**Background**

Contractors who clear weeds from old walls, terraces and banks now work from ropes or lifts. They need a multirotor spraying drone that hovers clear of the wall and aims weedkiller forward through a lance. Each contractor works on many sites with one van and makes small repairs on the spot.

**Goals**

- Carry 4 litres of liquid a flight, poured in through a strainer without dismantling anything.
- Hover for 16 minutes fully loaded.
- Spray at least 1.4 L/min at 3 bar through standard flat-fan tips with a 15 mm flange, and stop without dripping.
- With the lance level, release the spray at least 200 mm ahead of the rotor discs.
- Aim from 5° above level to 40° below while the aircraft holds its hover.
- Give a full thrust of at least 1.6 times the loaded weight.
- When parked without power, keep the spray end off flat ground.
- Let one operator fly and spray from one two-stick controller with a tablet.

**Constraints**

- Take-off mass: 20 kg at most.
- Packed size: 700 x 700 x 750 mm, with the lance off. Apart from the lance, it packs without tools.
- Power comes from the contractors' own hard-case packs: 22.2 V, 4.5 Ah, 0.6 kg, 107 x 82 x 47 mm, with data pins. They are changed by hand.
- It works outdoors from -10 to 40 °C, in its own spray mist.
- Volume is 50 a year. It is a mid-priced professional tool: cost matters, but downtime matters more.
- The maker has a general machine and sheet-metal shop, printers for several plastics, and an electronics assembler. Its suppliers cast, forge, extrude, weld, form and mould metals, plastics and rubber. Neither the maker nor its suppliers work carbon laminate.

# The design

**How many rotors, and how many packs**

I start with mass. I budget 11.5 kg for the dry aircraft and 1.2 kg for the controller and tablet on the ground. With 4 kg of liquid it takes off at 15.5 kg, or 152 N.

Four rotors of 50 N give 200 N, only 1.3 times that. Six give 300 N, of which 297 N lifts because each rotor leans 8° inward: 1.95 times. Larger rotors on four arms would also do, but they can't balance with one lost. Of six I can shut down the opposite one too and keep 200 N, for a landing with poor yaw control. At the brief's 20 kg limit six would give only 1.51, so my own ceiling is 18.5 kg.

Sixteen minutes at an estimated 2,000 W takes 533 Wh. A pack holds 22.2 x 4.5 = 100 Wh, so I need six, and they fit between six arms. All in parallel they would carry 90 A in hover. Two in series and three such pairs in parallel carry 45 A at 44.4 V, which keeps the arm leads thin enough to pass a hinge.

The propellers are 532 mm across, on a radius of 561 mm. In a hexagon neighbours are as far apart as that radius, which would leave 29 mm between discs. They also lean 2° sideways by turns, so the closest are about 26 mm apart. The motor is a bought outrunner set of 130 rpm/V, built into my own base and bell. Hover takes 333 W a rotor; at about 3,800 rpm that is at most 333 / 398 = 0.84 N m, against 1.0 rated and 1.8 peak.

**Arms that fold away from the thrust**

If the arms folded upward, thrust would work on the lock. Each rotor makes 50 N x 0.405 m = 20 N m about the fold pin. So they fold down, and thrust presses the root's back against a solid hinge block, 4 to 30 mm above the pin. That is 0.7 kN at the top edge, 1.2 kN if the faces bear evenly, and 5 kN if only the lowest edge touches. The 6 mm pin then sees 5,000 / (2 x 28.3) = 88 MPa in shear. Over the 7 mm from the middle of the block's cheek to that of the bush it also bends, with up to 2,500 x 7 / 21.2 = 825 MPa, so its 420 stainless steel must be hardened, to yield at about 1,300 MPa. The lock key carries only the arm's weight. A quarter turn of a knob frees it, with a ball detent at both ends.

Carbon tubes would be lighter, but we can't work them. I use 28 x 1 tube in 6061-T6. Where it leaves its socket the moment is 50 x 360 = 18 N m on a section modulus of 553 mm³, or 33 MPa. Two 2 mm plates in 7075-T6 hold the hinge blocks between them. Their middles lie 58 mm apart, so each takes 20.25 / 0.058 = 349 N from an arm.

The leads run from a loop between the packs through the hinge into the tube. Plastic liners keep them off the metal edges. They are tied to a plug at the outer end, so the solder joints in the pod don't feel the fold.

**A lance that stays up by itself**

The front discs end 561 x sin 60° + 266 = 752 mm ahead of the centre. The tilt axis lies 42 mm behind the centre and the tip 1,057 mm ahead of the axis, so the level lance sprays about 260 mm beyond the discs.

I could tilt only the nozzle, which would keep it ahead of the discs at every angle. But a 0.16 kg servo out there adds 0.16 x 9.81 x 1.06 = 1.7 N m and sits in the spray. I tilt the whole lance from under the tank, and the aircraft yaws to pan.

The wet lance weighs on its axis with about 1.15 N m, an estimate. A bare servo would hold that all flight and drop it when power fails. A brake adds another device to power and seal. A tension spring does both jobs. Level, it is stretched 23.7 mm at 1.98 N/mm, which gives 47 N on a 21.8 mm lever, or 1.02 N m. The servo's worst hold is about 0.75 N m, at 45° down, against 2.0 rated. Stalled on its stop it gives 5.9 N m, or 5.9 / 0.012 = 490 N on the stop pin. The shaft is hardened 6 mm stainless in two flanged bearings.

A fork on the front brace steadies the lance sideways, but only near level.

**Tank and liquid**

The tank is one rotationally moulded HDPE shell, 312 mm across, hung on four M4 rods. It is filled at the back through a mesh basket in a 45° spout that reaches out from under the hub. Litre marks stop at four, though it holds nine. Brim-full on the ground it holds about 90 N of liquid, or 23 N a rod.

Liquid runs through a strainer to a diaphragm pump of 1.7 L/min at 3 bar, then up a nylon line inside the lance to an anti-drip valve and a 1.6 L/min tip. In the cold that line shrinks by 1,040 x 0.0001 x 30 = 3 mm. It slides in a plug at the tail, with 5 mm of room.

**What fifty a year allows**

Fifty aircraft need 300 pods, 300 battery bays, 600 blades and 200 feet, so those get moulds. The pod takes 0.7° of draft and slides for its neck and its lamp's window, and its tube seat is milled afterwards. A rotational mould is simple enough for 50 tanks. Most other structural plastics are sintered in PA12, with 0.4 mm of play on their tubes for glue. Plates are laser cut, tubes sawn and drilled, and hinges, motor bases and shafts machined from stock. Pump, servo, strainer, nozzle, avionics and controller are bought.

**Putting it together, and getting back in**

Motors go into pods, and each arm is pinned into its hinge block before its leads are soldered. Nothing else would keep the mist off windings and boards, so stators, speed controllers and the power board are thinly varnished before they go in. Solder holes, plugs, sockets, fuse holders, the heat sinks' seats and the stators' bores stay bare, and the soldered joints get their coat last. The hub is built up on the lower plate. The stand is glued and pinned, the tank hung in it, and pump, servo and lance ride on one plate under the tank. With the kit box unplugged and the suction hose pulled off, four bolts drop that plate, so that the tank can come out. The box itself slides out after three screws. Four screws take off the top cover, and four more free the hatch over the fuses. Packs slide out by hand.

**Checked against the brief**

The model that follows has none of the changes called for below. The tank, the lance's spring and the power board's shield hold up its release, and so does the weight until it is cut or the buyer has answered.

- Four litres: met in volume; the tank is marked for it.
- Take-off mass: met, 15.5 kg by budget. Aluminium tubes and plates may bring the dry aircraft to 12.9 kg, so 16.9 kg loaded. Holding 15.5 kg would then leave only 2.6 kg of liquid.
- Thrust: not shown yet. At 50 N a rotor it is 1.95 times the weight, or 1.8 at 16.9 kg. But 50 N takes about 5,300 rpm, and without load the motor reaches only 130 x 44.4 = 5,770. Its speed under load, on sagging packs, has to be worked out; if it falls short, the motor needs a faster winding.
- Hover: missed, until the weight is cut. At 15.5 kg the estimated 2,000 W gives 16 minutes, using 90% of the charge, but it leaves out the pump, the avionics and cold packs, so the real draw has to be measured. Power grows with mass to the 1.5, so at 16.9 kg expect 14 minutes, a miss. The dry aircraft must lose up to 1.4 kg, about all that the hub's plates and the stand's frame, legs, skids and braces weigh together. So hinges, arms and tank must give too, with the strength of each thinned part worked out afresh; failing that, will the buyer take 14 minutes?
- Flow and dripping: to be tested. The tip and pump ratings exceed 1.4 L/min, but the hoses lose some pressure. The standard tip fits.
- Reach: met, 260 mm with the lance level. Below about 40° the nozzle falls back behind the front edge of the discs, and at 45° it is some 50 mm behind it, in the gap between the two front discs and close to their downwash. If trials show the spray straying there, the lance must grow.
- Aim: met, 10° up to 45° down.
- Parked lance: not shown, and to be tested. It balances near 6° down, which leaves the nozzle only about 12 mm off flat ground. One degree more takes 18 mm, and a spring or lance 2% off its value is enough for that, so the spring must pull harder.
- Packed size: met, about 610 x 570 x 650 mm, with aerials, blades and arms folded by hand.
- Straining, packs and single controller: met. The basket is 30 mesh, the bays fit packs of 107 x 82 x 47 mm, and the tablet's commands go through the two-stick controller.
- Weather and mist: to be tested. Nothing seals the motors, their controllers and the power board but their thin coat of varnish, and the power board's sockets stay bare, so they need a shield. How hot motors and speed controllers run at 40 °C is still to be calculated.
- Repairs on site: met for fuses, behind eight screws, and for blades, which are changed in matched pairs by undoing two. Open for motors and speed controllers, whose leads are soldered: they need plugs, or the buyer must accept soldering in the van.
- Cost: not costed.

Two more needs are missed, both in the tank. Only the marks prevent overfilling, and brim-full the aircraft would weigh 12.9 + 9 = 21.9 kg, over the brief's limit. So the tank needs a lower shell that brims at five litres: 12.9 + 5 = 17.9 kg, under my ceiling if the first aircraft, weighed dry, keeps to 12.9. The tank has no baffles; the new mould must form some. Before it is made I have to work out their shape, the litre marks, longer hangers, and a breather that stays dry when a nearly full tank tilts.

A stick gesture stops the motors, and on the ground any pack's button switches off all six packs, but only for a hand that reaches under the propellers. So the hand controller also has a stop switch, between the sticks, that stops all six motors over the radio. A sprung red flap guards it, because in flight the aircraft would fall.

design.py (build123d, millimetres) builds the pieces and their assembly, and ends with product, the parts list, where each made piece names the folder of its shop programs. Its other words: bodies: what moves as one, the first standing still; joins: how the copies of a body hold; joints: a tree, each at 0 in the pose drawn; stops: copies that meet at the end of a range; followers: pushed along until they touch; springs: their two ends; cables: drawn only; order: each copy with the way it comes from, and how far; show: about six seconds of the product at work; beside: lies by the product; carries: the load of its use; yearly: how many are made in a year; spec: the ratings, loads, sizes and flows of such a product; drives: what moves each axis; tools: tool points with their payload; balances: it walks, flies, swims or balances. Part 1 of 5:

FILE: design.py
"""Six-rotor spraying drone with a tank, a pump and a tilting lance. The lance points to -y."""
from functools import cache
from math import acos, asin, atan2, cos, degrees, hypot, radians, sin, tan

from build123d import *


# ---- Hub: aluminium
ARMS = 6
ARM_ANGLES = [k * 360 / ARMS for k in range(ARMS)]  # arms 5 and 6 are the red front pair
BAY_ANGLES = [a + 180 / ARMS for a in ARM_ANGLES]
PLATE_T, HUB_LOW, HUB_GAP = 2, 443, 56  # HUB_LOW: top face of the lower plate
HUB_UP = HUB_LOW + HUB_GAP
HUB_TOP = HUB_UP + PLATE_T
PLATE_BAY_EDGE, PLATE_BAY_W, PLATE_ARM_W, PLATE_R = 166, 96, 54, 6
PLATE_WINDOW = (131, 22, 48, 22, 6)  # out, aside, length, width, corner: two over each bay
LOWER_WINDOWS = [(109, 54, 44, 8), (139, 34, 44, 8), (109, 54, 44, 8)] * 2  # out, length, width, corner: under each bay, clear of the stand's posts
LEAD_WAY_R, LEAD_WAY_ARMS = 92, (2, 5)  # the kit's and the camera's leads pass the lower plate under these arms
GROMMET_HOLE, GROMMET_BORE, GROMMET_FLANGE, GROMMET_PANEL, GROMMET_SKIN = 16, 12, (20, 2), 2, 0.8
WIRE_SLOT = (38, 44, 9)  # in the hatch, at each end of the flight controller: out, length, width
CLEAR = {3: 3.4, 4: 4.5}
PITCH = {3: 0.5, 4: 0.7, 5: 0.8}
G14, G14_PITCH = 13.16, 1.337  # G1/4 pipe thread
DRAFT, SHUT_OFF = 0.7, 3  # of moulded walls, and of edges where the mould's halves meet
LEAD = 0.4  # lead-in of seats and sockets
RETAINER = 0.03  # play of a bearing's seat, for retaining compound
PRINT_PLAY = 0.4  # of a sintered piece on or in its tube: it slides there as printed, and keeps its glue
PILOT = 2.3  # for 2.9 tapping screws in nylon

# ---- Arm fold, about its pin
FOLD_R, FOLD_OVER, FOLD, RISE = 170, 13, 90, 8
FOLD_Z = HUB_LOW + FOLD_OVER
BLOCK_BACK, BLOCK_STOP, BLOCK_FRONT, BLOCK_W = -19, -14, 8, 45
BLOCK_TOP = HUB_GAP - FOLD_OVER
FORK_W, FORK_TOP, FORK_R = 34.2, 37.8, 3.2
BLOCK_HOLES = [(x, y) for x in (-15, -0.5) for y in (-19.8, 19.8)]
BLOCK_TAP, BLOCK_DRILL, BLOCK_WAY = 7, 8, (16.5, 18)  # cable way: height, diameter
PIN_D, PIN_PLAY, PIN_HEAD, CLIP_GROOVE, CLIP_SLOT, CLIP_T = 6, 0.04, (9, 1.5), 4, 0.8, 0.7
ROOT_W, ROOT_LUG, ROOT_HALF, ROOT_NECK, ROOT_END, ROOT_SEAT = 32, 7.5, 16.7, 15, 45, 7
ROOT_COLLAR, ROOT_WAY, ROOT_BOLT, ROOT_FILLET, BUSH_D = 33, 13, 32, 5.5, 8
TUBE_OVER = 18.5  # tube's axis over the pin
KEY_X, KEY_STEM, KEY_D, KEY_FLATS, KEY_LOW, KEY_FLAT_TOP, KEY_TOP = -4, 8, 10, 5, 30.5, 36.5, 54.5
KEY_DRIVE, KEY_TAP = (6, 7), (6.5, 8)  # the knob's flats: across, length; its screw's thread and drilled depth
KEY_PIN_D, KEY_PIN_L, LOCK_TURN = 2, 12, 90  # the pin holds the key up, and stops it in the upper plate at locked and at open
KEY_PIN = BLOCK_TOP + KEY_PIN_D / 2 + 0.05
DETENT_R, DETENT_HOLE = 10.5, 2.4  # a ball plunger in the knob clicks into the upper plate at both stops
KEYHOLE_D, KEYHOLE_SLOT, KEYHOLE_FLOOR = 10.1, 5.8, 26.5
WAVE_GAP = 0.6
KNOB_D, KNOB_H, KNOB_WING, KNOB_GAP, KNOB_WEB = 16, 14, (30, 9), 0.3, 2.5
PLATE_ARM_EDGE = FOLD_R + BLOCK_FRONT
FOLD_NOTCH = (33, 2)  # in the lower plate, back to the pin: width, corner
BUFFER_W, BUFFER_T, BUFFER_NOSE, BUFFER_CHAMFER = 32, 5, 3.3, 3  # ends the fold, and passes the blow to the block's back

# ---- Packs and bays, outward from the centre
PACK_IN, PACK_OUT, PACK_W, PACK_H, PACK_CATCH = 79, 186, 82, 47, 164
BAY_WALL, BAY_PLAY, BAY_OUT, BAY_FOOT, BAY_POST = 2, 0.3, 170, (148, 46.8), (148, 39)
LATCH_W, LATCH_L, LATCH_TAB, LATCH_LUG, LATCH_BARB, LATCH_RAMP = 18, 34, 10, 7, 2.3, 7
LATCH_FLARE, PACK_NOSE = (3, 2), 2.5  # lead-ins of the latch's tab and of the pack
# A foam pad holds each pack against its latch. Pushed home, the pack meets two ribs of the bay, well before it bottoms on its socket
PACK_PAD, PACK_PAD_Z, BAY_BACK, PACK_RECESS = (32, 14, 2), 33, 0.9, 7.5  # the bay's back wall stands off for the pad
PACK_OVERRUN, BAY_RIB = 0.4, (21, 4, 10)  # rib: aside, width, foot
DRIVER_WAYS, DRIVER_WAY_D = [(148, 18.4), (112, 18)], 10  # in a bay's roof, over the stand's screws: out, aside
SOCKET_AT, SOCKET_BODY, SOCKET_NOSE = 64, (14, 30, 10), (14, 26, 7)
PDB_FLAT, PDB_LIFT, PDB_POST, BOARD_T, BOARD_HOLE = 70, 10, 44, 1.6, 3.2
PDB_Z = HUB_LOW + PDB_LIFT
PDB_FEED, PDB_FEED_APART, PDB_SIGNAL = 57, 7.2, 69  # XT60 and JST PH sockets of the arms' leads
PACK_POLE, PACK_BLADE, PACK_BLADE_SLOT = 8, (7, 1.2, 4), 7  # a pole's blade stands so long, thick and high before the nose, and slides between the pack's sprung contacts
PACK_PINS, PACK_PIN_D = [(x, y) for y in (PACK_POLE, -PACK_POLE) for x in (-2.7, 2.7)], 2.6  # two pins a pole
PACK_SIGNALS, PACK_SIGNAL_D = [(x, y) for y in (1.27, -1.27) for x in (-1.27, 1.27)], 1  # CAN high and low, their ground, and wake
PDB_PLUGS = {"power module": (0, -27), "kit": (-14, 24), "flight controller": (12, 24), "pack data": (14, -16)}

# ---- Avionics and cover. They stand on a hatch, under which lie the power board's plugs and fuses
HATCH, HATCH_T, HATCH_WAY = (148, 188, 51), 2.5, (140, 140, 45)
HATCH_SCREWS = [(x, y) for x in (-46, 46) for y in (-76, 76)]
HATCH_TOP = HUB_TOP + HATCH_T
DAMPERS, DAMPER_H = [(x, y) for x in (-46, 46) for y in (-22, 22)], 10
DAMPER_THREAD = 4.5
TRAY, TRAY_T = (106, 60, 6), 1.5
FLIGHT, INERTIAL, INERTIAL_X = (42, 58, 19.5), (26, 34, 20), 37
RADIO, RADIO_Y, POWER, POWER_Y = (68, 40, 21), 66, (51, 32, 13.5), -63
COVER, COVER_H, COVER_WALL, COVER_LEAN, COVER_EDGE = (156, 196, 55), 38, 1.6, 12, 12
COVER_POSTS, COVER_POST_H = [(x, y) for x in (-45, 45) for y in (-52, 52)], 30
CRADLE, CRADLE_Y, CRADLE_HOLES, KIT_LINK = (66, 30, 30), -26, 28, (46, 24, 24)

# ---- Folding masts and aerials: one knuckle for both
KNUCKLE_R, TANG_T, CHEEK_R, CHEEK_T, TANG_L = 5, 6, 8, 3.4, 12
CLEVIS_W = TANG_T + WAVE_GAP + 2 * CHEEK_T
MASTS = [(0, -148, -90), (58, 115, 0), (-58, 115, 180)]  # x, y, the way it folds
MAST_PIVOT, MAST_SCREWS, MAST_D, MAST_SEAT, MAST_L, PUCK_D = 14, 4.5, 6, 15, 110, 58
MAST_LOCK, MAST_LOCK_BOSS, MAST_LOCK_L = 7.5, (8, 2), 8  # a thumb screw through one cheek pins the standing mast's tang
AERIAL_X, AERIAL_DROP, AERIAL_D, AERIAL_L, RING_D, RING_W = 165, 23, 16, 68, 34, 14

# ---- Arms and pods; a pod's origin is where the motor's axis meets the tube's
ARM_L, ARM_D, TUBE_WALL, SOCKET_PLAY, CANT = 405, 28, 1, 0.1, 2
POD_D, POD_LOW, POD_TOP, POD_WALL, POD_DECK = 70, -7, 18, 2.2, 3.5
COLLAR_D, COLLAR_END, COLLAR_SEAT, POD_CLAMP = 33, -85, -52, (-75, -19.6, 8)  # clamp screw: x, z, across the lugs
POD_NECK = [(-52, 16.5, 16.5, 16.5), (-45, 15.6, 16, 12.8), (-38, 14.2, 15.5, 8.2), (-29, 13.5, 15.2, 6.2)]  # x, half width, up, down
POD_WAY = [(-52, 13, 13, 13), (-45, 12.7, 12.8, 10), (-38, 11.6, 12.6, 5.6), (-27, 11, 12.3, 3.6)]
ARM_TUBE_L = ARM_L + COLLAR_SEAT - ROOT_SEAT
POD_PIN, POD_PIN_D, POD_PIN_L = -60, 3, 32  # a spring pin through collar and tube sets the rotor's cant
ROOT_BOLT_HOLE = 3.1  # close, so that the bolt clocks the tube
ARM_DRAIN, DRAIN_D = AERIAL_X + 16, 5  # also the way in for an aerial's lead
POD_BOSSES = [(27.5 * cos(radians(a)), 27.5 * sin(radians(a))) for a in (90, 210, 330)]
LENS = (12, 14, 5.5)  # width, height, middle
ESC_D, ESC_Z, POD_COVER_LOW, POD_SCREW_Z, GRILLE_D = 63, -3, -10.5, -7.5, 48
ESC_POWER, ESC_SIGNAL, ESC_PHASES = [(-21.5, 7), (-21.5, 1)], (-22, -5.5), [(7.5, y) for y in (11, -1, -13)]
ESC_POWER_D, ESC_PHASE_D = 2.5, 2.15  # plated holes for the 14 and 16 AWG leads, which are soldered from underneath
# A plug in the tube's outer end covers the pod's pin. The leads are tied to its tongue before the pod goes on, and it takes the fold's pull
ANCHOR_L, ANCHOR_WAY_Z, ANCHOR_WAY_D, ANCHOR_TONGUE, ANCHOR_LIP = 13, 7, 8.4, 6.5, 1.2
POWER_LEAD, PHASE_LEAD, SIGNAL_LEAD, BUNDLE_D, LEAD_BEND = 3.4, 2.2, 1.6, 7, 3  # a bend's radius is so many diameters
TUBE_PLUG_D = ARM_D - 2 * TUBE_WALL - PRINT_PLAY
ESC_SINK, ESC_SINKS = (9, 30, 3), [(x, -1) for x in (-0.5, 15.5)]  # under the two rows of switches, over the grille
CLIP_X, CLIP_W, CLIP_SCREW, CLIP_SLIT = 314, 9, 19.2, 2.6

# ---- Motor, from the pod's top
BASE_D, BASE_T, SPIGOT_L, STATOR_SEAT, STATOR_Z, BASE_SHOULDER, BASE_TOP, BASE_LIP = 64, 4, 1.5, 20, 7.5, 23, 20.5, 14
MOTOR_HOLES = [(16 * cos(radians(a)), 16 * sin(radians(a))) for a in range(0, 360, 90)]
VENT_D, VENT_WALL, VENTS = 9, 1, [(21.5 * cos(radians(a)), 21.5 * sin(radians(a))) for a in range(45, 360, 90)]
BACKING_T, BACKING_R = 1.5, 4.5  # spreads the motor's screws over the pod's deck
STATOR_D, STATOR_H, SLOTS, POLES, AIR_GAP = 60, 10, 24, 28, 0.3
MAGNET_T, MAGNET_GAP = 0.9, 2.2  # the rest of the ring is steel, which carries the flux from pole to pole
MOTOR_BEARING = (8, 16, 5)  # 688
UPPER_BEARING = BASE_TOP - 1 - MOTOR_BEARING[2]
BELL_D, BELL_BORE, BELL_LOW, BELL_STEP, BELL_WEB, BELL_TOP = 67, 65, 4.6, 18.5, 21.5, 24.5
BELL_SEAT_D, BELL_SEAT, BELL_PILOT_D, BELL_PILOT, BELL_SPOKES = 32, 26.5, 14, 29.5, 6
BELL_WINDOW = (23.5, 11, 17, 3.2)  # out, radial, across, corner
SHAFT_D, SHAFT_TIGHT, SHAFT_HEAD, SHAFT_TAP, SPACER_D = 8, 0.025, (11, 1.5), (10, 13), 10.4  # tight: in the bell

# ---- Propeller 533 x 178. Its two blades are paired to 0.05 g, and it is balanced on its motor with epoxy in the bell's windows
BAR, BAR_T, BAR_SCREW, BLADE_PIVOT, TIE_W, TIE_T = (66, 20), 5, 11, 25, 15, 2
BLADE_T, BLADE_TAIL, BLADE_HEEL, BLADE_EYE, BLADE_WASHER = 4.4, 11, 2.75, 8.2, 1.6
BLADE_BUSH = (8, 4.2, BLADE_WASHER + BLADE_T + WAVE_GAP)  # outside, bore, length: clamped between bar and tie plate
BLADE_ROWS = [  # out from the pivot; leading edge y, z; trailing edge y, z; thickness; edge
    (12, 14.5, 0, -14.5, 0, 4.4, 4.4), (18, 15, 0.8, -17, -1.4, 4.3, 3.2), (25, 16, 2.6, -22, -5, 4.2, 1.8),
    (33, 17.5, 4.2, -29.5, -9.2, 4, 1.2), (42, 18.5, 5, -33, -11.8, 3.9, 1), (55, 18.5, 5, -32, -11.3, 3.7, 1),
    (75, 17.5, 4.6, -28, -8.6, 3.4, 1), (105, 16, 3.8, -23.5, -5.2, 3, 1), (140, 14.5, 3.2, -19.5, -2.8, 2.6, 1),
    (180, 12, 2.8, -16, -1.2, 2.2, 1), (215, 10, 2.6, -13, -0.2, 1.8, 1), (241, 8, 2.5, -10.5, 0.5, 1.5, 1)]
BLADE_CAMBER, BLADE_FOLD = 0.035, 90
HANDS = [1 - 2 * (k % 2) for k in range(ARMS)]  # 1: anticlockwise from above
PROP_POSE = [(-14, 84), (105, 0), (108, 0), (95, 14), (104, 14), (70, 24)]  # bar's angle from the arm, blades' swing

# ---- Stand
SHEET_T, FRAME_POST = 3, 25
FRAME_TOP = HUB_LOW - PLATE_T - FRAME_POST
FRAME_Z = FRAME_TOP - SHEET_T
FRAME, FRAME_WINDOW, FRAME_EAR = (272, 240, 6), (222, 196, 26), (63, 28, 5)
FRAME_POSTS = [(sx * x, sy * y) for x, y in ((119, 90), (18, 112)) for sx in (-1, 1) for sy in (-1, 1)]
TRACK, SKID_Z, SKID_D, SKID_L, LEG_Y, SPLAY, LEG_D, LEG_FOOT, LEG_L = 530, 18, 8, 484, 110, 19.4, 15, 7, 399  # the skids are solid
BRACE_Z, BRACE_D, BRACE_GAP, TEE_WALL, TEE_SOCKET = 192, 12, 9.5, 2.2, 16
TEE_PIN, TEE_PIN_D, TEE_PIN_L = 195, 3, 20  # along the leg from the skid: a spring pin sets the tee's height and carries the head
BRACE_BOLT, TEE_FORK = 9, (17, -7, 4)  # bolt: from a cross brace's end; fork: width, foot, shoulder
LEG_TOP_BOLT, LEG_FOOT_BOLT = 391, 19  # along the leg from the skid
BRACE_X = TRACK / 2 - (BRACE_Z - SKID_Z) * tan(radians(SPLAY))
BRACKET_X, BRACKET_W, BRACKET_HOLES = (110, 157), 24, (116, 151)
CROSS_BRACE_L, SIDE_BRACE_L = round(2 * BRACE_X - 2 * BRACE_GAP - 3), 2 * (LEG_Y - BRACE_GAP)
BRACE_BOLT_X = CROSS_BRACE_L / 2 - BRACE_BOLT
FOOT, FOOT_DEEP = (23, 32, 22), 15  # width, height, length
CAMERA_X, CAMERA_Z, CAMERA_D, CAMERA_FEET = 37, 422, 12, 10

# ---- Tank, from its bottom
TANK_Z, TANK_R, TANK_H, TANK_WALL, TANK_EDGE, TANK_LEDGE = 216, 156, 158, 2.5, 8, 139
TANK_BOWL = [(34, 0), (62, 5), (90, 16), (126, 37), (148, 60), (155, 84)]
TANK_CROWN = (76, 56, 8)  # foot and top radius, height
HANGER, GROOVE_W, HANGER_SLOT = 104, 24, 5
FILLER_AT, BREATHER_AT, BREATHER_D = (40, -112), (-8, -132), 10
GASKET_T, GASKET_SQUEEZED, NECK_PITCH, RELIEF, NECK_RELIEF, CAP_RELIEF = 2, 1.6, 2, 3, 1.5, 0.6
# hole in the tank, flange, its thickness, thread, length over all, bore; the cap's diameter, gap, floor
FILLER = dict(hole=25, flange=40, flange_t=3, thread=30, length=13, bore=20, cap=38, gap=5, floor=8)
OUTLET = dict(hole=40, flange=56, flange_t=4, thread=42, length=17, bore=32, cap=50, gap=7, floor=9)
OUTLET_GRIP = (84, 7)
# The cap at the front lies under the frame, and serves to rinse the tank. It is poured full at the back, through a basket in a slanted spout that reaches out from under the hub
POURER = dict(hole=46, flange=60, flange_t=4, thread=50, length=17, bore=38, cap=58, gap=7, floor=4)
SPOUT_AT, SPOUT_LEAN, SPOUT_D, SPOUT_L, SPOUT_EDGE = (0, 172, 144), 45, 70, 90, 4
BASKET_RIM, BASKET_L = (42, 2), 60
TANK_MARKS = [(128.3, 39), (145.6, 57), (153.7, 71), (155, 86)]  # radius and height of each litre's tick, beside the spout; the long fourth is the rated fill
MARK_DEEP, MARK_AT, MARK_ANGLE, FULL_ANGLE = 0.6, 66, 8, 16
FLUTES, FLUTE = 12, (6, 1.8, 11)  # diameter, outside the rim, length

# ---- Aiming head; yoke, shaft and clamp about the tilt axis
TILT_Y, TILT_Z, TILT_POSE, TILT_UP, TILT_DOWN, TILT_OVER = 42, 147, 2.4, 10, 45, 2  # yoke and plate stand behind the outlet cap, which unscrews past them
SADDLE_D, SADDLE_LUG, SADDLE_SLIT = 16, 1.5, (-5, -3)
CARRIER_TOP = BRACE_Z - SADDLE_D / 2
CARRIER_Z = CARRIER_TOP - SHEET_T
CARRIER = [(-162, -126), (-66, -126), (-66, 2), (-38, 13), (-31, 29), (38, 29), (38, 128), (24, 171), (8, 171), (-6, 126), (-162, 126)]
CARRIER_WINDOWS = [(-108, 76, 84, 40), (0, 81, 30, 36), (-119, -46, 26, 48), (-62, 112, 110, 10)]
SADDLES, SADDLE_HOLES = [(-150, -LEG_Y), (-78, -LEG_Y), (-150, LEG_Y), (24, LEG_Y)], 10.5
YOKE_W, YOKE_CHEEK, YOKE_R, YOKE_WEB, YOKE_FILLET = 60, 6, 13, 5, 4.5
YOKE_TOP = CARRIER_Z - TILT_Z
YOKE_HOLES = [(x, y) for x in (-17, 17) for y in (-7, 7)]
TILT_BEARING, TILT_SHAFT = (6, 13, 5), (-42, 30)  # F686
STOP_R, STOP_ANGLE, STOP_D, STOP_SLOT = 12, 125, 5, 6.4  # under the balance spring at every tilt
STOP_SEAT = STOP_D + RETAINER
CLAMP_W, CLAMP_R, CLAMP_SLIT, LANCE_UNDER = 20, 3, 1, 11
CLAMP_PLAY, CLAMP_RELIEF = 0.03, (8, 3)  # the lance's bore is reamed; a groove in each side, so wide and deep, lets its jaw close
CLAMP_SIDE = [(-22, -24), (15, -24), (15, 18), (9, 26), (-8.5, 26), (-22, -2)]
CLAMP_SCREWS = [(-15, -20), (6, -20)]
COUPLING_X, COUPLING_HUB, COUPLING_DISC, COUPLING_HOLES, COUPLING_BORE = -31, (13, 9), (26, 3), 9.7, 6.03
TILT_PIN_D, TILT_PIN_L = 2.5, 12
TILT_PINS = (COUPLING_X - COUPLING_HUB[1] / 2, 0)  # along the shaft: spring pins through coupling and clamp carry the torque
# A spring from the clamp's top to the plate's tail carries the lance's weight, so that it stays level without power. Its lengths are inside the hooks, which
# stand square to each other. Its coils are wound just open, so that it has no initial tension
BALANCE_SPRING = dict(wire=1.7, outer=11, active_coils=46, free_length=96.5)
POST_ON_CLAMP, POST_Y = (4, 22), 163
POST_D, POST_L, POST_GROOVE, POST_NECK, POST_THREAD = 5, 8.5, 6, 3, 6
SERVO, SERVO_AXIS, SERVO_EARS, SERVO_HOLES, SERVO_X = (65, 30, 48), 15, (84, 4, 9), (75, 17), -62  # ears: length, thickness, below the top
SERVO_MID = TILT_Y - SERVO_AXIS + SERVO[0] / 2
SERVO_BRACKET, SERVO_FLANGE_HOLES = (92, 55, 24), [(-47, TILT_Y + y) for y in (-3, 49)]  # length, height, flange
PUMP_AT, PUMP_FEET = (-130, 0, 153), [(x, y) for x in (-24, 24) for y in (6, 42)]
STRAINER_AT, STRAINER_FEET = (-89, -99, 164), (-1, 10)  # in the suction line, a bend of hose before the pump; its bowl points forward
STRAINER_D, STRAINER_PORT, BOWL_THREAD, BOWL_PITCH, BOWL_FROM, BOWL_ON, BOWL_END = 28, 22, 24, 1.5, 8, 9, 52
TAP_PLUG, TAP_PLUG_D, TAP_L = 13, 9, 36  # on the bowl's end: drains the tank and flushes the screen
BOX, BOX_AT, BOX_WALL, BOX_BOARD = (54, 86, 31), (-119, -46), 2, 6
BOX_HOLES, KIT_BOARD = [(x, y) for x in (-20, 20) for y in (-36, 36)], (48, 80)
BOX_PLUGS, BOX_PLUG_X = {"pump": -22, "supply": 0, "link": 22}, -15  # upright sockets on the board
# The box is unplugged outside, at sealed M8 connectors, and slides out to the left once three screws are drawn from under the plate
BOX_SOCKETS, BOX_SOCKET_Z, BOX_FEET, BOX_INSERT = {"pump": -10, "supply": 8, "link": 26}, 21, [(-38, 0), (20, -14), (20, 14)], (3, 4)
M8, M8_NOSE, M8_SHANK, M8_FLANGE, M8_NUT, M8_BODY, M8_REACH, M8_TAIL = 8, 7, 7, (11, 3), 2.5, 9, 19, 18
KIT_LEAD, LID_T, LID_GASKET, LID_SQUEEZED, SEAL_WASHER = 3.5, 3, 2, 1.3, (3.2, 7, 0.5)
GUARD_GAP, GUARD_PRONG, GUARD_L = 12, (7, 12), 70

# ---- Lance, forward from the tilt axis
LANCE_D, LANCE_TAIL, LANCE_L, FEED_D, FEED_BORE = 10, 15, 997, 6, 4
LANCE_COLLAR = (124, 18, 20)  # from, length, diameter
SLEEVE_D, SLEEVE_L, SLEEVE_SOCKET, SLEEVE_BORE, SLEEVE_THREAD = 21, 31, 16, 6.7, 8.5
# The feed line sits on a barbed nipple, which the nozzle clamps to the sleeve through its gasket; the sleeve's close bore keeps the line on the barbs.
# At the tail it slides in the plug and ends in a push-in elbow, so it grows and shrinks freely, wets no glue, and draws out forward
NIPPLE_FLANGE, NIPPLE_PILOT, NIPPLE_BORE, BARBS, BARB_D, BARB_L = (11.2, 1.5), (6.5, 2), 2.8, 3, 4.6, 4
FEED_ROOM, NOZZLE_PORT = 5, SLEEVE_THREAD + NIPPLE_FLANGE[1]  # from the tail's elbow to the plug: the line is 3 shorter at -10 C
PLUG_HEAD, PLUG_SPIGOT, PLUG_BORE = (9.8, 2), 12, 6.2  # passes the clamp's bore
NOZZLE_GASKET, NOZZLE_SQUEEZED = (11.2, 4.4, 1.5), 1.2  # outside, bore, thickness
NOZZLE_IN, VALVE_SEAT, VALVE_LIFT, VALVE_SPRING = 19, 12, 1.5, (0.7, 9, 15, 22)  # spring: wire, outside, fitted, free
NOZZLE_X = LANCE_L - LANCE_TAIL - SLEEVE_SOCKET + SLEEVE_L + NOZZLE_IN

# ---- Hand controller, beside the drone
REMOTE_AT, REMOTE_TURN = (248, -427), -39
REMOTE_ROWS = [(0, 132, 116, 66), (12, 152, 136, 68), (34, 174, 150, 72), (46, 178, 146, 76), (58, 170, 108, 92), (67, 154, 62, 110), (72, 126, 34, 118)]  # z, width, depth, middle
TABLET, TABLET_AT, TABLET_LEAN, TABLET_ASIDE = (236, 118, 12), (0, 92, 142), 28, -22

UP, DOWN = (Align.CENTER, Align.CENTER, Align.MIN), (Align.CENTER, Align.CENTER, Align.MAX)
X, Y, Z = Vector(1, 0, 0), Vector(0, 1, 0), Vector(0, 0, 1)


def axis(at, way):
    """A place whose z points along way."""
    return Location(Plane(at, z_dir=way))


def polar(r, angle, aside=0):
    a = radians(angle)
    return r * cos(a) - aside * sin(a), r * sin(a) + aside * cos(a)


def boss(at, way, d, length, mode=Mode.ADD):
    with Locations(axis(at, way)):
        Cylinder(d / 2, length, align=UP, mode=mode)


def peg(at, way, d, length, mode=Mode.ADD):
    """A moulded boss, or the pin that cores a hole: it narrows along way."""
    with Locations(axis(at, way)):
        Cone(d / 2, d / 2 - length * tan(radians(DRAFT)), length, align=UP, mode=mode)


def bore(at, way, d, depth):
    boss(at, way, d, depth, Mode.SUBTRACT)


def lead_in(at, way, d, size=LEAD):
    with Locations(axis(at, way)):
        Cone(d / 2 + size, d / 2, size, align=UP, mode=Mode.SUBTRACT)


def socket(mouth, way, d, depth, play=PRINT_PLAY):
    """Takes a tube of this diameter, with play for the glue."""
    bore(mouth, way, d + play, depth)
    lead_in(mouth, way, d + play)


def tapped(at, way, d, depth, drilled):
    bore(at, way, d, depth)
    bore(at, way, d - PITCH[d], drilled)


def slab(xs, ys, zs, mode=Mode.ADD):
    with Locations(tuple(sum(v) / 2 for v in (xs, ys, zs))):
        Box(*(abs(b - a) for a, b in (xs, ys, zs)), mode=mode)


def half_section(points):
    """The face that a round piece is revolved from, through points (radius, z)."""
    return Face(Wire.make_polygon([(r, 0, z) for r, z in points]))


def both(v):
    return -v, v


# ======== Hub ========

def plate_outline():
    points = []
    for arm, bay in zip(ARM_ANGLES, BAY_ANGLES):
        points += [polar(PLATE_ARM_EDGE, arm, side) for side in both(PLATE_ARM_W / 2)]
        points += [polar(PLATE_BAY_EDGE, bay, side) for side in both(PLATE_BAY_W / 2)]
    with BuildSketch() as outline:
        Polygon(*points, align=None)
        fillet(outline.vertices(), PLATE_R)
    return outline.sketch


BLOCK_SCREWS = [polar(FOLD_R + x, a, y) for a in ARM_ANGLES for x, y in BLOCK_HOLES]
BAY_FEET, BAY_POSTS = ([polar(out, a, side) for a in BAY_ANGLES for side in both(aside)] for out, aside in (BAY_FOOT, BAY_POST))
PDB_POSTS = [polar(PDB_POST, a) for a in BAY_ANGLES]
MAST_HOLES = [(x + polar(s, a)[0], y + polar(s, a)[1]) for x, y, a in MASTS for s in both(MAST_SCREWS)]
LEAD_WAYS = [polar(LEAD_WAY_R, ARM_ANGLES[k]) for k in LEAD_WAY_ARMS]
HATCH_HOLES = DAMPERS + COVER_POSTS + HATCH_SCREWS


@cache
def make_lower_plate():
    with BuildPart() as plate:
        extrude(plate_outline(), PLATE_T)
        with BuildSketch():
            with Locations(*BLOCK_SCREWS, *BAY_FEET, *PDB_POSTS, *FRAME_POSTS):
                Circle(CLEAR[3] / 2)
            with Locations(*LEAD_WAYS):
                Circle(GROMMET_HOLE / 2)
            for angle, (out, *size) in zip(BAY_ANGLES, LOWER_WINDOWS):
                with PolarLocations(out, 1, angle):
                    RectangleRounded(*size)
            with PolarLocations(FOLD_R, ARMS):  # the folded root hangs in these
                RectangleRounded(2 * BLOCK_FRONT, *FOLD_NOTCH, align=(Align.MIN, Align.CENTER))
        extrude(amount=PLATE_T, mode=Mode.SUBTRACT)
    return plate.part


def lock_way():
    """Passes a key's stem, and gives its pin a quarter turn between two lands; the two small holes take the knob's ball."""
    with BuildSketch() as way:
        Circle(KEY_PIN_L / 2 + 0.4)
        for side, corner in ((1, Align.MIN), (-1, Align.MAX)):
            with Locations((side * KEY_PIN_D / 2, side * KEY_PIN_D / 2)):
                Rectangle(KEY_PIN_L, KEY_PIN_L, align=corner, mode=Mode.SUBTRACT)
        Circle(KEY_STEM / 2 + 0.25)
        with Locations(polar(DETENT_R, 180), polar(DETENT_R, 180 + LOCK_TURN)):
            Circle(DETENT_HOLE / 2)
    return way.sketch


@cache
def make_upper_plate():
    out, aside, length, width, corner = PLATE_WINDOW
    lock = lock_way()
    with BuildPart() as plate:
        extrude(plate_outline(), PLATE_T)
        with BuildSketch():
            with Locations(*BLOCK_SCREWS, *BAY_POSTS, *MAST_HOLES):
                Circle(CLEAR[3] / 2)
            with Locations(*HATCH_SCREWS):
                Circle(1.5)  # M3
            with PolarLocations(FOLD_R + KEY_X, ARMS):
                add(lock)
            with PolarLocations(out, ARMS, BAY_ANGLES[0]), Locations((0, -aside), (0, aside)):
                RectangleRounded(length, width, corner)  # a driver reaches the stand's screws through these
            RectangleRounded(*HATCH_WAY)
        extrude(amount=PLATE_T, mode=Mode.SUBTRACT)
    return plate.part


@cache
def make_hatch():
    with BuildPart() as hatch:
        with BuildSketch():
            RectangleRounded(*HATCH)
            with Locations(*HATCH_HOLES):
                Circle(CLEAR[3] / 2, mode=Mode.SUBTRACT)
            with Locations((0, -WIRE_SLOT[0]), (0, WIRE_SLOT[0])):
                SlotOverall(*WIRE_SLOT[1:], mode=Mode.SUBTRACT)
        extrude(amount=HATCH_T)
    return hatch.part


@cache
def make_fold_buffer():
    with BuildPart() as buffer:
        with BuildSketch(), Locations((BLOCK_STOP, 0)):
            Rectangle(BUFFER_NOSE - BLOCK_STOP, BUFFER_W, align=(Align.MIN, Align.CENTER))
        extrude(amount=BUFFER_T)
        chamfer(buffer.edges().group_by(Axis.Z)[-1].sort_by(Axis.X)[-1], BUFFER_CHAMFER)
    return buffer.part


@cache
def make_grommet(*leads):
    """Its panel lies on z = 0. With leads, each (x, diameter), it is blind and pierced for them; the plugs pass its hole in the panel."""
    (flange, high), r, inside = GROMMET_FLANGE, GROMMET_HOLE / 2, GROMMET_BORE / 2
    top = GROMMET_PANEL + high
    with BuildPart() as grommet:
        revolve(half_section([(inside, -high), (flange / 2 - 1, -high), (flange / 2, 1 - high), (flange / 2, 0), (r, 0), (r, GROMMET_PANEL), (flange / 2, GROMMET_PANEL),
                              (flange / 2, top - 1), (flange / 2 - 1, top), (inside, top)]), Axis.Z)
        if leads:
            boss((0, 0, top), -Z, GROMMET_BORE, GROMMET_SKIN)
        for x, d in leads:
            bore((x, 0, top), -Z, d, GROMMET_SKIN)
    return grommet.part


@cache
def make_hinge_block():
    with BuildPart() as block:
        slab((BLOCK_BACK, BLOCK_FRONT), both(BLOCK_W / 2), (-FOLD_OVER, BLOCK_TOP))
        with BuildSketch(Plane.YZ.offset(BLOCK_STOP)):  # the fork; its back is the flight stop
            with Locations((0, FORK_TOP)):
                RectangleRounded(FORK_W, HUB_GAP + 10, FORK_R, align=(Align.CENTER, Align.MAX))
        extrude(amount=BLOCK_FRONT - BLOCK_STOP, mode=Mode.SUBTRACT)
        bore((BLOCK_BACK, 0, BLOCK_WAY[0]), X, BLOCK_WAY[1], BLOCK_STOP - BLOCK_BACK)
        bore((0, -BLOCK_W / 2, 0), Y, PIN_D, BLOCK_W)
        lead_in((0, BLOCK_W / 2, 0), -Y, PIN_D)
        bore((KEY_X, 0, FORK_TOP), Z, KEY_STEM, BLOCK_TOP - FORK_TOP)
        for x, y in BLOCK_HOLES:
            tapped((x, y, BLOCK_TOP), -Z, 3, BLOCK_TAP, BLOCK_DRILL)
            tapped((x, y, -FOLD_OVER), Z, 3, BLOCK_TAP, BLOCK_DRILL)
    return block.part


def root_side():
    """The root seen along its pin, with x along the tube. Its back stands upright when the arm is open."""
    low, high = TUBE_OVER - ROOT_HALF, TUBE_OVER + ROOT_HALF
    heel, crown = polar(BLOCK_STOP, -RISE, 4), polar(BLOCK_STOP, -RISE, 30)
    touch = polar(ROOT_LUG, degrees(atan2(heel[1], heel[0]) + acos(ROOT_LUG / hypot(*heel))))
    with BuildSketch() as side:
        Polygon((0, low), (ROOT_END, low), (ROOT_END, high), (-3, high), crown, heel, touch, align=None)
        Circle(ROOT_LUG)
        fillet(side.vertices().sort_by_distance((ROOT_LUG, low, 0))[0], ROOT_FILLET)
    return side.sketch


@cache
def make_arm_root():
    with BuildPart() as root:
        extrude(Plane.XZ * root_side(), ROOT_W / 2, both=True)
        with BuildSketch(Plane.YZ.offset(ROOT_NECK)), Locations((0, TUBE_OVER)):
            Circle(ROOT_COLLAR)
            Circle(ROOT_COLLAR / 2, mode=Mode.SUBTRACT)
        extrude(amount=ROOT_END, mode=Mode.SUBTRACT)
        socket((ROOT_END, 0, TUBE_OVER), -X, ARM_D, ROOT_END - ROOT_SEAT, SOCKET_PLAY)
        bore((ROOT_SEAT, 0, TUBE_OVER), -X, ROOT_WAY, ROOT_END)
        bore((0, -ROOT_W / 2, 0), Y, BUSH_D, ROOT_W)
        for side in both(1):
            lead_in(Y * side * ROOT_W / 2, Y * -side, BUSH_D)
        bore((ROOT_BOLT, -ROOT_W / 2, TUBE_OVER), Y, ROOT_BOLT_HOLE, ROOT_W)
        with BuildSketch(Plane.XY.rotated((0, RISE, 0)).offset(KEYHOLE_FLOOR)), Locations((KEY_X, 0)):
            Circle(KEYHOLE_D / 2)
            Rectangle(-BLOCK_STOP, KEYHOLE_SLOT, align=(Align.MAX, Align.CENTER))
        extrude(amount=FORK_TOP, mode=Mode.SUBTRACT)
    return root.part


@cache
def make_liner(d, length):
    """Keeps the leads off the edges of a metal hole."""
    r = (d - PRINT_PLAY) / 2
    with BuildPart() as liner:
        revolve(half_section([(r - 1, -length), (r - 0.2, -length), (r, 0.4 - length), (r, 0), (r + 1.5, 0), (r + 1.5, 1.2), (r - 0.4, 1.2), (r - 1, 0.6)]), Axis.Z)
    return liner.part


BLOCK_LINER, ROOT_LINER = (BLOCK_WAY[1], BLOCK_STOP - BLOCK_BACK - 0.2), (ROOT_WAY, 17)


@cache
def make_root_liner():
    """A liner with a cup that reaches into the tube, where its cross bar covers the root's bolt."""
    liner, bolt, r = make_liner(*ROOT_LINER), ROOT_BOLT - ROOT_SEAT, TUBE_PLUG_D / 2
    with BuildPart() as cup:
        add(liner)
        revolve(half_section([(ROOT_WAY / 2, 0), (r, 0), (r, bolt + 3.4), (r - LEAD, bolt + 4.5), (r - 1, bolt + 4.5), (r - 1, 1.2), (ROOT_WAY / 2, 1.2)]), Axis.Z)
        boss((0.6 - r, 0, bolt), X, 6, TUBE_PLUG_D - 1.2)
        bore((-r, 0, bolt), X, CLEAR[3], TUBE_PLUG_D)
    return cup.part


PIN_R = (PIN_D - PIN_PLAY) / 2
PIN_GROOVE = BLOCK_W + 0.15
PIN_L = BLOCK_W + 3
HINGE_PIN = [(0, PIN_HEAD[1]), (PIN_HEAD[0] / 2 - 0.4, PIN_HEAD[1]), (PIN_HEAD[0] / 2, PIN_HEAD[1] - 0.4), (PIN_HEAD[0] / 2, 0),
             (PIN_R, 0), (PIN_R, 0.6 - PIN_L), (PIN_R - 0.6, -PIN_L), (0, -PIN_L)]


@cache
def make_hinge_pin():
    with BuildPart() as pin:
        revolve(half_section(HINGE_PIN), Axis.Z)
        with BuildSketch(Plane.XY.offset(-PIN_GROOVE)):  # for a DIN 6799 clip 4
            Circle(PIN_D)
            Circle(CLIP_GROOVE / 2, mode=Mode.SUBTRACT)
        extrude(amount=-CLIP_SLOT, mode=Mode.SUBTRACT)
    return pin.part


STEM_R = (KEY_STEM - PIN_PLAY) / 2
LOCK_KEY = [(0, KEY_TOP), (STEM_R - 0.5, KEY_TOP), (STEM_R, KEY_TOP - 0.5), (STEM_R, FORK_TOP), (KEY_D / 2, FORK_TOP),
            (KEY_D / 2, KEY_LOW + 0.4), (KEY_D / 2 - 0.4, KEY_LOW), (0, KEY_LOW)]


@cache
def make_lock_key():
    with BuildPart() as key:
        revolve(half_section(LOCK_KEY), Axis.Z)
        for side in both(1):  # a quarter turn lays the flats along the keyhole's slot
            slab((side * KEY_FLATS / 2, side * KEY_D), both(KEY_D), (KEY_LOW, KEY_FLAT_TOP), Mode.SUBTRACT)
            slab((side * KEY_DRIVE[0] / 2, side * KEY_D), both(KEY_D), (KEY_TOP - KEY_DRIVE[1], KEY_TOP), Mode.SUBTRACT)
        bore((0, -KEY_D, KEY_PIN), Y, KEY_PIN_D, 2 * KEY_D)
        tapped((0, 0, KEY_TOP), -Z, 3, *KEY_TAP)
    return key.part


KNOB_Z, KNOB_INSERT = BLOCK_TOP + PLATE_T + KNOB_GAP, (5, 6)


@cache
def make_lock_knob():
    with BuildPart() as knob:
        with BuildSketch():
            Circle(KNOB_D / 2)
            SlotOverall(*KNOB_WING)
        extrude(amount=KNOB_H)
        fillet(knob.edges().group_by(Axis.Z)[-1], 1)
        with BuildSketch():
            Circle((KEY_STEM + PRINT_PLAY) / 2)
            Rectangle(KEY_DRIVE[0] + PRINT_PLAY / 2, KEY_D, mode=Mode.INTERSECT)
        extrude(amount=KEY_TOP - KNOB_Z, mode=Mode.SUBTRACT)
        bore((0, 0, 0), Z, KEY_STEM + PRINT_PLAY, KEY_TOP - KEY_DRIVE[1] - KNOB_Z + 0.5)
        lead_in((0, 0, 0), Z, KEY_STEM + PRINT_PLAY)
        bore((0, 0, 0), Z, CLEAR[3], KNOB_H)
        bore((0, 0, KEY_TOP + KNOB_WEB - KNOB_Z), Z, 6.2, KNOB_H)
        bore((-DETENT_R, 0, 0), Z, KNOB_INSERT[0] + 1, KNOB_INSERT[1] + 1)
        bore((-DETENT_R, 0, 0), Z, KNOB_INSERT[0] + 0.4, KNOB_H)
    return knob.part


def pack_plan(grow, out, deeper=0):
    """Outline of a pack from above; its inner corners are cut so that the arms' leads pass between packs."""
    half, back = PACK_W / 2 + grow, PACK_IN - grow
    points = [(back - deeper, half - 13), (back + 19, half), (out, half)]
    with BuildSketch() as plan:
        Polygon(*[(x, -y) for x, y in points], *points[::-1], align=None)
    return plan.sketch


SOCKET_MID = PDB_LIFT + BOARD_T + SOCKET_BODY[2] / 2  # over the lower plate


BAY_ROOF = PACK_H + BAY_PLAY


def bay_body(wall, out):
    """The room of a pack, grown by wall: it widens toward the lower plate by the draft."""
    height = BAY_ROOF + wall
    plans = [Pos(0, 0, z) * pack_plan(BAY_PLAY + wall + (height - z) * tan(radians(DRAFT)), out - z * tan(radians(SHUT_OFF)), BAY_BACK) for z in (0, height)]
    with BuildPart() as body:
        loft(plans, ruled=True)
    return body.part


def bay_notch():
    """Where the power board's connector passes the back wall."""
    half, top = SOCKET_NOSE[1] / 2 + 1, SOCKET_MID + 4.5
    with BuildPart() as notch:
        with BuildSketch(Plane.YZ.offset(PACK_IN)):
            Polygon((-half - 1, 0), (half + 1, 0), (half, top), (-half, top), align=None)
        extrude(amount=-30)
    return notch.part


TAB_END = BAY_OUT + LATCH_TAB


def tab_flare():
    """The room under the latch's turned-up tab, which leads the pack in."""
    with BuildPart() as flare:
        with BuildSketch(Plane.XZ):
            Polygon((TAB_END - LATCH_FLARE[0], BAY_ROOF), (TAB_END + 0.2, BAY_ROOF), (TAB_END, BAY_ROOF + LATCH_FLARE[1]), align=None)
        extrude(amount=LATCH_W / 2, both=True)
    return flare.part


@cache
def make_battery_bay():
    top = BAY_ROOF + BAY_WALL
    outside, room, notch, flare = bay_body(BAY_WALL, BAY_OUT), bay_body(0, BAY_OUT + 5), bay_notch(), tab_flare()
    with BuildPart() as bay:
        add(outside)
        for side in both(1):
            peg((BAY_FOOT[0], side * BAY_FOOT[1], 0), Z, 6.6, 8)
            bore((BAY_FOOT[0], side * BAY_FOOT[1], 0), Z, PILOT, 8)
            peg((BAY_POST[0], side * BAY_POST[1], top), Z, 6.4, HUB_GAP - top)
            bore((BAY_POST[0], side * BAY_POST[1], BAY_ROOF), Z, PILOT, HUB_GAP)
            for out, aside in DRIVER_WAYS:
                bore((out, side * aside, BAY_ROOF), Z, DRIVER_WAY_D, BAY_WALL)
        add([room, notch], mode=Mode.SUBTRACT)
        aside, width, foot = BAY_RIB
        with BuildSketch(Plane.XY.offset(BAY_ROOF)), Locations([(PACK_IN - PACK_OVERRUN, side) for side in both(aside)]):
            Rectangle(BAY_BACK + BAY_WALL - PACK_OVERRUN, width, align=(Align.MAX, Align.CENTER))
        extrude(amount=foot - BAY_ROOF, taper=DRAFT)
        for side in both(1):  # slits free the latch tongue
            slab((PACK_CATCH - LATCH_L, BAY_OUT), (side * LATCH_W / 2, side * (LATCH_W / 2 + 1.4)), (BAY_ROOF, top), Mode.SUBTRACT)
        with BuildSketch(Plane.XZ):  # barb with its ramp, and the tab
            Polygon((PACK_CATCH, top), (PACK_CATCH, BAY_ROOF - LATCH_BARB), (PACK_CATCH + 0.8, BAY_ROOF - LATCH_BARB), (PACK_CATCH + LATCH_RAMP, BAY_ROOF), (TAB_END, BAY_ROOF),
                    (TAB_END, top + 1.2), (TAB_END - BAY_WALL, top + 1.2), (TAB_END - 2 * BAY_WALL, top), align=None)
        extrude(amount=LATCH_W / 2, both=True)
        with BuildSketch(Plane.XY.offset(top + 1.2)), Locations((TAB_END - BAY_WALL / 2, 0)):  # a thumb on this lug lifts the barb
            Rectangle(BAY_WALL, LATCH_W)
        extrude(amount=LATCH_LUG - 1.2, taper=DRAFT)
        add(flare, mode=Mode.SUBTRACT)
    return bay.part


PAD_PLACE = Location(Plane((PACK_IN - BAY_PLAY - BAY_BACK - (BAY_ROOF - PACK_PAD_Z) * tan(radians(DRAFT)), 0, PACK_PAD_Z), Y, (1, 0, -tan(radians(DRAFT)))))


@cache
def make_pack_pad():
    with BuildPart() as pad:
        with BuildSketch():
            RectangleRounded(*PACK_PAD[:2], 2)
        extrude(amount=PACK_PAD[2])
    return pad.part


@cache
def make_pack():
    with BuildPart() as pack:
        extrude(pack_plan(0, PACK_OUT), PACK_H)
        chamfer(pack.edges().filter_by(Plane.XY).filter_by_position(Axis.X, 0, PACK_IN + 15), PACK_NOSE)
        fillet(pack.edges().group_by(Axis.X)[-1], 3.5)
        slab((PACK_CATCH, PACK_CATCH + LATCH_RAMP + 1), both(LATCH_W / 2 + 1), (BAY_ROOF - LATCH_BARB, PACK_H), Mode.SUBTRACT)  # the latch's barb lies in this
        slab((PACK_IN, PACK_OUT - 24), both(24), (0, 2.2), Mode.SUBTRACT)  # passes over the stand's screws
        slab((PACK_IN, PACK_IN + PACK_RECESS), both(SOCKET_NOSE[1] / 2 + 0.4), (SOCKET_MID - 4, SOCKET_MID + 4), Mode.SUBTRACT)
        with Locations([(PACK_IN + PACK_RECESS + PACK_BLADE_SLOT / 2, y, SOCKET_MID) for y in both(PACK_POLE)]):
            Box(PACK_BLADE_SLOT, PACK_BLADE[1], PACK_BLADE[2] + 1, mode=Mode.SUBTRACT)
        bore((PACK_OUT, 21, 31), -X, 14, 0.8)  # power button and charge lamps
        boss((PACK_OUT - 0.8, 21, 31), X, 11, 1.2)
        for k in range(4):
            slab((PACK_OUT - 0.6, PACK_OUT), (-31 + 9 * k, -24 + 9 * k), (34, 37), Mode.SUBTRACT)
    return pack.part


@cache
def make_pack_contact():
    (length, thick, high), foot = PACK_BLADE, SOCKET_BODY[0] / 2 - 2
    tip, low = SOCKET_BODY[0] / 2 + SOCKET_NOSE[0] + length, (SOCKET_BODY[2] - high) / 2
    with BuildPart() as contact:
        with BuildSketch(Plane.XZ):
            Polygon((-foot, 0), (foot, 0), (foot, low), (tip, low), (tip, low + high), (-foot, low + high), align=None)
        extrude(amount=thick / 2, both=True)
        chamfer(contact.edges().group_by(Axis.X)[-1], LEAD)
    return contact.part


@cache
def make_pack_socket():
    (length, width, height), contact = SOCKET_BODY, make_pack_contact()
    with BuildPart() as body:
        Box(length, width, height, align=UP)
        with Locations((length / 2 + SOCKET_NOSE[0] / 2, 0, height / 2)):
            Box(*SOCKET_NOSE)
        chamfer(body.edges().group_by(Axis.X)[-1], 0.8)
        with Locations([(0, y, 0) for y in both(PACK_POLE)]):
            add(contact, mode=Mode.SUBTRACT)
    return body.part


@cache
def make_power_board():
    with BuildPart() as board:
        with BuildSketch():
            RegularPolygon(PDB_FLAT, ARMS, major_radius=False)
            with Locations(*PDB_POSTS):
                Circle(BOARD_HOLE / 2, mode=Mode.SUBTRACT)
            for pins, d in ((PACK_PINS, PACK_PIN_D), (PACK_SIGNALS, PACK_SIGNAL_D)):
                with PolarLocations(SOCKET_AT, ARMS, BAY_ANGLES[0]), Locations(*pins):
                    Circle(d / 2, mode=Mode.SUBTRACT)
        extrude(amount=BOARD_T)
    return board.part


@cache
def make_tray():
    with BuildPart() as tray:
        with BuildSketch():
            RectangleRounded(*TRAY)
            with Locations(*DAMPERS):
                Circle(CLEAR[3] / 2, mode=Mode.SUBTRACT)
            RectangleRounded(24, 36, 5, mode=Mode.SUBTRACT)
        extrude(amount=TRAY_T)
    return tray.part


@cache
def make_damper():
    with BuildPart() as damper:
        revolve(half_section([(0, 0), (5, 0), (5, 2.5), (4, DAMPER_H / 2), (5, DAMPER_H - 2.5), (5, DAMPER_H), (0, DAMPER_H)]), Axis.Z)
        bore((0, 0, 0), Z, 3, DAMPER_THREAD)
        bore((0, 0, DAMPER_H), -Z, 3, DAMPER_THREAD)
    return damper.part


@cache
def make_module(size):
    """A cased electronic unit with a recess for a row of sockets at each end."""
    length, width, height = size
    with BuildPart() as case:
        Box(*size, align=UP)
        fillet(case.edges().filter_by(Axis.Z), 2.5)
        chamfer(case.edges().group_by(Axis.Z)[-1], 1)
        for side in both(1):
            slab(both(length / 2 - 4), (side * width / 2, side * (width / 2 - 1)), (height / 2 - 3, height / 2 + 3), Mode.SUBTRACT)
    return case.part


def cover_body(wall):
    length, width, corner = (v - k * wall for v, k in zip(COVER, (2, 2, 1)))
    lean = (COVER_H - wall) * tan(radians(COVER_LEAN))
    with BuildPart() as body:
        with BuildSketch():
            RectangleRounded(length, width, corner)
        with BuildSketch(Plane.XY.offset(COVER_H - wall)):
            RectangleRounded(length - 2 * lean, width - 2 * lean, corner - lean)
        loft()
        fillet(body.edges().group_by(Axis.Z)[-1], COVER_EDGE - wall)
    return body.part


MAST_WAYS = [((8, -98), (0, -1)), ((39, 95), (0, 1)), ((-39, 95), (0, 1))]  # notches in the cover's rim
CRADLE_WAY, LINK_LEADS = (0, WIRE_SLOT[0] + 2), ((-2.6, KIT_LEAD), (2.6, 2.4))  # to the kit and to the flight controller
COVER_SEAT = HATCH_T + COVER_POST_H

@cache
def make_top_cover():
    outside, inside = cover_body(0), cover_body(COVER_WALL)
    with BuildPart() as cover:
        add(outside)
        add(inside, mode=Mode.SUBTRACT)
        for x, y in COVER_POSTS:
            boss((x, y, COVER_SEAT), Z, 9, COVER_H - COVER_SEAT - 0.5)
            bore((x, y, COVER_SEAT), Z, CLEAR[3], COVER_H)
            bore((x, y, COVER_SEAT + 3), Z, 6.2, COVER_H)
        slab(both(COVER[0]), both(COVER[1]), (0, 0.3), Mode.SUBTRACT)  # it seats on its posts, not on its rim
        for (x, y), way in MAST_WAYS:
            bore(Vector(x, y, 3) - Vector(way) * 8, Vector(way), 7, 16)
        for x in both(CRADLE_HOLES):
            bore((x, CRADLE_Y, COVER_H), -Z, CLEAR[3], 4)
        boss((*CRADLE_WAY, COVER_H), -Z, GROMMET_FLANGE[0] + 2, GROMMET_PANEL)
        bore((*CRADLE_WAY, COVER_H), -Z, GROMMET_HOLE, GROMMET_PANEL)
        for side in both(1):  # air slots
            for y in range(-24, 25, 8):
                slab((side * 66, side * 80), (y - 1.2, y + 1.2), (6, 18), Mode.SUBTRACT)
    return cover.part


@cache
def make_cradle():
    length, width, height = CRADLE
    with BuildPart() as cradle:
        Box(*CRADLE, align=UP)
        fillet(cradle.edges().filter_by(Axis.Z), 2)
        slab(both(KIT_LINK[0] / 2 + 0.4), both(width), (3, height), Mode.SUBTRACT)
        slab((0, length), both(width), (height - 6, height), Mode.SUBTRACT)
        for x in both(CRADLE_HOLES):
            bore((x, 0, 0), Z, PILOT, 11)
    return cradle.part


# ======== Masts and aerials: the knuckle's pin lies along y, and it folds from +z to +x ========

def clevis(low):
    """Two cheeks, a floor and a back: the tang meets the back when it stands and the floor when it lies."""
    with BuildPart() as fork:
        with BuildSketch(Plane.XZ):
            Polygon((-CHEEK_R, low), (CHEEK_R, low), (CHEEK_R, 0), (0, CHEEK_R), (-CHEEK_R, CHEEK_R), align=None)
            Circle(CHEEK_R)
        extrude(amount=CLEVIS_W / 2, both=True)
        slab((-KNUCKLE_R, TANG_L), both(CLEVIS_W / 2 - CHEEK_T), (-KNUCKLE_R, TANG_L), Mode.SUBTRACT)
        bore((0, -CLEVIS_W, 0), Y, 3.2, 2 * CLEVIS_W)
    return fork.part


def tang():
    with BuildPart() as lug:
        with BuildSketch(Plane.XZ.offset(-TANG_T / 2 - WAVE_GAP / 2)):
            Circle(KNUCKLE_R)
            Rectangle(2 * KNUCKLE_R, TANG_L + 1, align=(Align.CENTER, Align.MIN))
            Circle(1.6, mode=Mode.SUBTRACT)
        extrude(amount=TANG_T)
    return lug.part


MAST_LOCK_SEAT = (0, CLEVIS_W / 2 + MAST_LOCK_BOSS[1], MAST_LOCK)


@cache
def make_mast_foot():
    fork = clevis(-MAST_PIVOT)
    with BuildPart() as foot:
        add(fork)
        with BuildSketch(Plane.XY.offset(-MAST_PIVOT)):
            RectangleRounded(22, 18, 4)
        extrude(amount=3)
        for x in both(MAST_SCREWS):
            bore((x, 0, -MAST_PIVOT), Z, PILOT, 8)
        boss(MAST_LOCK_SEAT, -Y, MAST_LOCK_BOSS[0], MAST_LOCK_BOSS[1] + CHEEK_T)
        bore(MAST_LOCK_SEAT, -Y, 4, 4.4)
        bore(MAST_LOCK_SEAT, -Y, 3.2, MAST_LOCK_BOSS[1] + CHEEK_T)
    return foot.part


@cache
def make_mast_knuckle():
    lug = tang()
    with BuildPart() as knuckle:
        add(lug)
        boss((0, 0, TANG_L), Z, 2 * KNUCKLE_R + 1.6, 16)
        chamfer(knuckle.edges().group_by(Axis.Z)[-1], 1.2)
        socket((0, 0, TANG_L + 16), -Z, MAST_D, TANG_L + 16 - MAST_SEAT)
        bore(MAST_LOCK_SEAT, -Y, 3.2, CLEVIS_W)
        lead_in((0, (TANG_T + WAVE_GAP) / 2, MAST_LOCK), -Y, 3.2)
    return knuckle.part


def tube(d, length, wall=TUBE_WALL):
    with BuildPart() as length_of_tube:
        Cylinder(d / 2, length, align=UP)
        Cylinder(d / 2 - wall, length, align=UP, mode=Mode.SUBTRACT)
    return length_of_tube.part


@cache
def make_mast():
    return tube(MAST_D, MAST_L)


@cache
def make_puck():
    r, seat = PUCK_D / 2, (MAST_D + SOCKET_PLAY) / 2
    with BuildPart() as puck:
        revolve(half_section([(0, 0), (seat, 0), (seat, -10), (6, -10), (8, -4), (10, -1.5), (r - 7, -1.5), (r - 5, -4), (r - 2, -4), (r, -1),
                              (r, 3), (r - 3, 6.5), (r - 12, 8.5), (0, 9)]), Axis.Z)
        with PolarLocations(15, 3, 90), Locations((0, 0, -2.5)):
            Box(17, 3, 2.6)
        with BuildSketch(Plane.XY.offset(2)), Locations((0, 6 - r)):  # arrow that points forward
            RegularPolygon(6.5, 3, rotation=-90)
        extrude(amount=7)
    return puck.part


AERIAL_PIVOT = Pos(0, 0, -AERIAL_DROP) * Rot(0, 180, 0)


@cache
def make_aerial_mount():
    fork = AERIAL_PIVOT * clevis(-AERIAL_DROP / 2)
    with BuildPart() as mount:
        boss((-RING_W / 2, 0, 0), X, RING_D, RING_W)
        add(fork)
        bore((-RING_W, 0, 0), X, ARM_D + PRINT_PLAY, 2 * RING_W)
        lead_in((RING_W / 2, 0, 0), -X, ARM_D + PRINT_PLAY)
    return mount.part


@cache
def make_aerial():
    lug, r = tang(), AERIAL_D / 2
    with BuildPart() as aerial:
        revolve(half_section([(0, TANG_L), (r, TANG_L), (r, 20), (r - 0.6, 21), (r - 0.6, AERIAL_L - 1.5), (r - 2, AERIAL_L), (0, AERIAL_L)]), Axis.Z)
        add(lug)
    return aerial.part


# ======== Arms ========

def pod_pin_way(hand):
    """The pod's pin lies across the tube, turned by the rotor's cant."""
    way = Vector(0, *polar(1, CANT * hand))
    return X * (ARM_L + POD_PIN - ROOT_SEAT) - way * ARM_D / 2, way


@cache
def make_arm_tube(hand):
    start, way = pod_pin_way(hand)
    with BuildPart() as arm:
        boss((0, 0, 0), X, ARM_D, ARM_TUBE_L)
        bore((0, 0, 0), X, ARM_D - 2 * TUBE_WALL, ARM_TUBE_L)
        bore((ROOT_BOLT - ROOT_SEAT, -ARM_D, 0), Y, ROOT_BOLT_HOLE, 2 * ARM_D)
        bore(start - way, way, POD_PIN_D, ARM_D + 2)
        bore((ARM_DRAIN - ROOT_SEAT, 0, 0), -Z, DRAIN_D, ARM_D)
    return arm.part


@cache
def make_lead_anchor():
    """In the pod's coordinates. The upper way takes the leads, and its floor runs on as the tongue; the lower one passes air."""
    inner, end, floor = COLLAR_SEAT - ANCHOR_L, COLLAR_SEAT + ANCHOR_TONGUE, ANCHOR_WAY_Z - POWER_LEAD / 2
    with BuildPart() as anchor:
        boss((inner, 0, 0), X, TUBE_PLUG_D, ANCHOR_L)
        chamfer(anchor.edges().group_by(Axis.X)[0], LEAD)
        with BuildSketch(Plane.YZ.offset(inner)):
            with Locations((0, ANCHOR_WAY_Z)):
                Circle(ANCHOR_WAY_D / 2)
            with Locations((0, floor)):
                Rectangle(ARM_D, ARM_D, align=(Align.CENTER, Align.MIN), mode=Mode.INTERSECT)
            with Locations((0, -ANCHOR_WAY_Z)):
                Circle(ANCHOR_WAY_D / 2)
        extrude(amount=ANCHOR_L, mode=Mode.SUBTRACT)
        lead_in((inner, 0, ANCHOR_WAY_Z), X, ANCHOR_WAY_D)
        with BuildSketch(Plane.YZ.offset(COLLAR_SEAT)):
            with Locations((0, ANCHOR_WAY_Z)):
                Circle(BUNDLE_D / 2)
            with Locations((0, floor)):
                Rectangle(ARM_D, ARM_D, align=(Align.CENTER, Align.MIN), mode=Mode.SUBTRACT)
        extrude(amount=ANCHOR_TONGUE)
        slab((end - ANCHOR_LIP, end), both(2), (ANCHOR_WAY_Z - BUNDLE_D / 2 - ANCHOR_LIP, floor))  # keeps the tie on
        bore((POD_PIN, -ARM_D, 0), Y, POD_PIN_D + PRINT_PLAY, 2 * ARM_D)
    return anchor.part


@cache
def make_nozzle_clip():
    """On the side arms: takes the stalk of a second nozzle."""
    with BuildPart() as clip:
        boss((-CLIP_W / 2, 0, 0), X, RING_D, CLIP_W)
        slab(both(CLIP_W / 2), both(6), (12, CLIP_SCREW + 4.4))
        slab((-14, CLIP_W / 2), both(8), (-30, -15))
        fillet(clip.edges().group_by(Axis.Z)[0], 2)
        bore((-20, 0, 0), X, ARM_D + PRINT_PLAY, 40)
        slab(both(CLIP_W), both(CLIP_SLIT / 2), (0, 24), Mode.SUBTRACT)
        bore((0, 6, CLIP_SCREW), -Y, CLEAR[3], 8)
        bore((0, -6, CLIP_SCREW), Y, 4, 4)
        bore((-5, 0, -30), Z, 8, 10)
    return clip.part
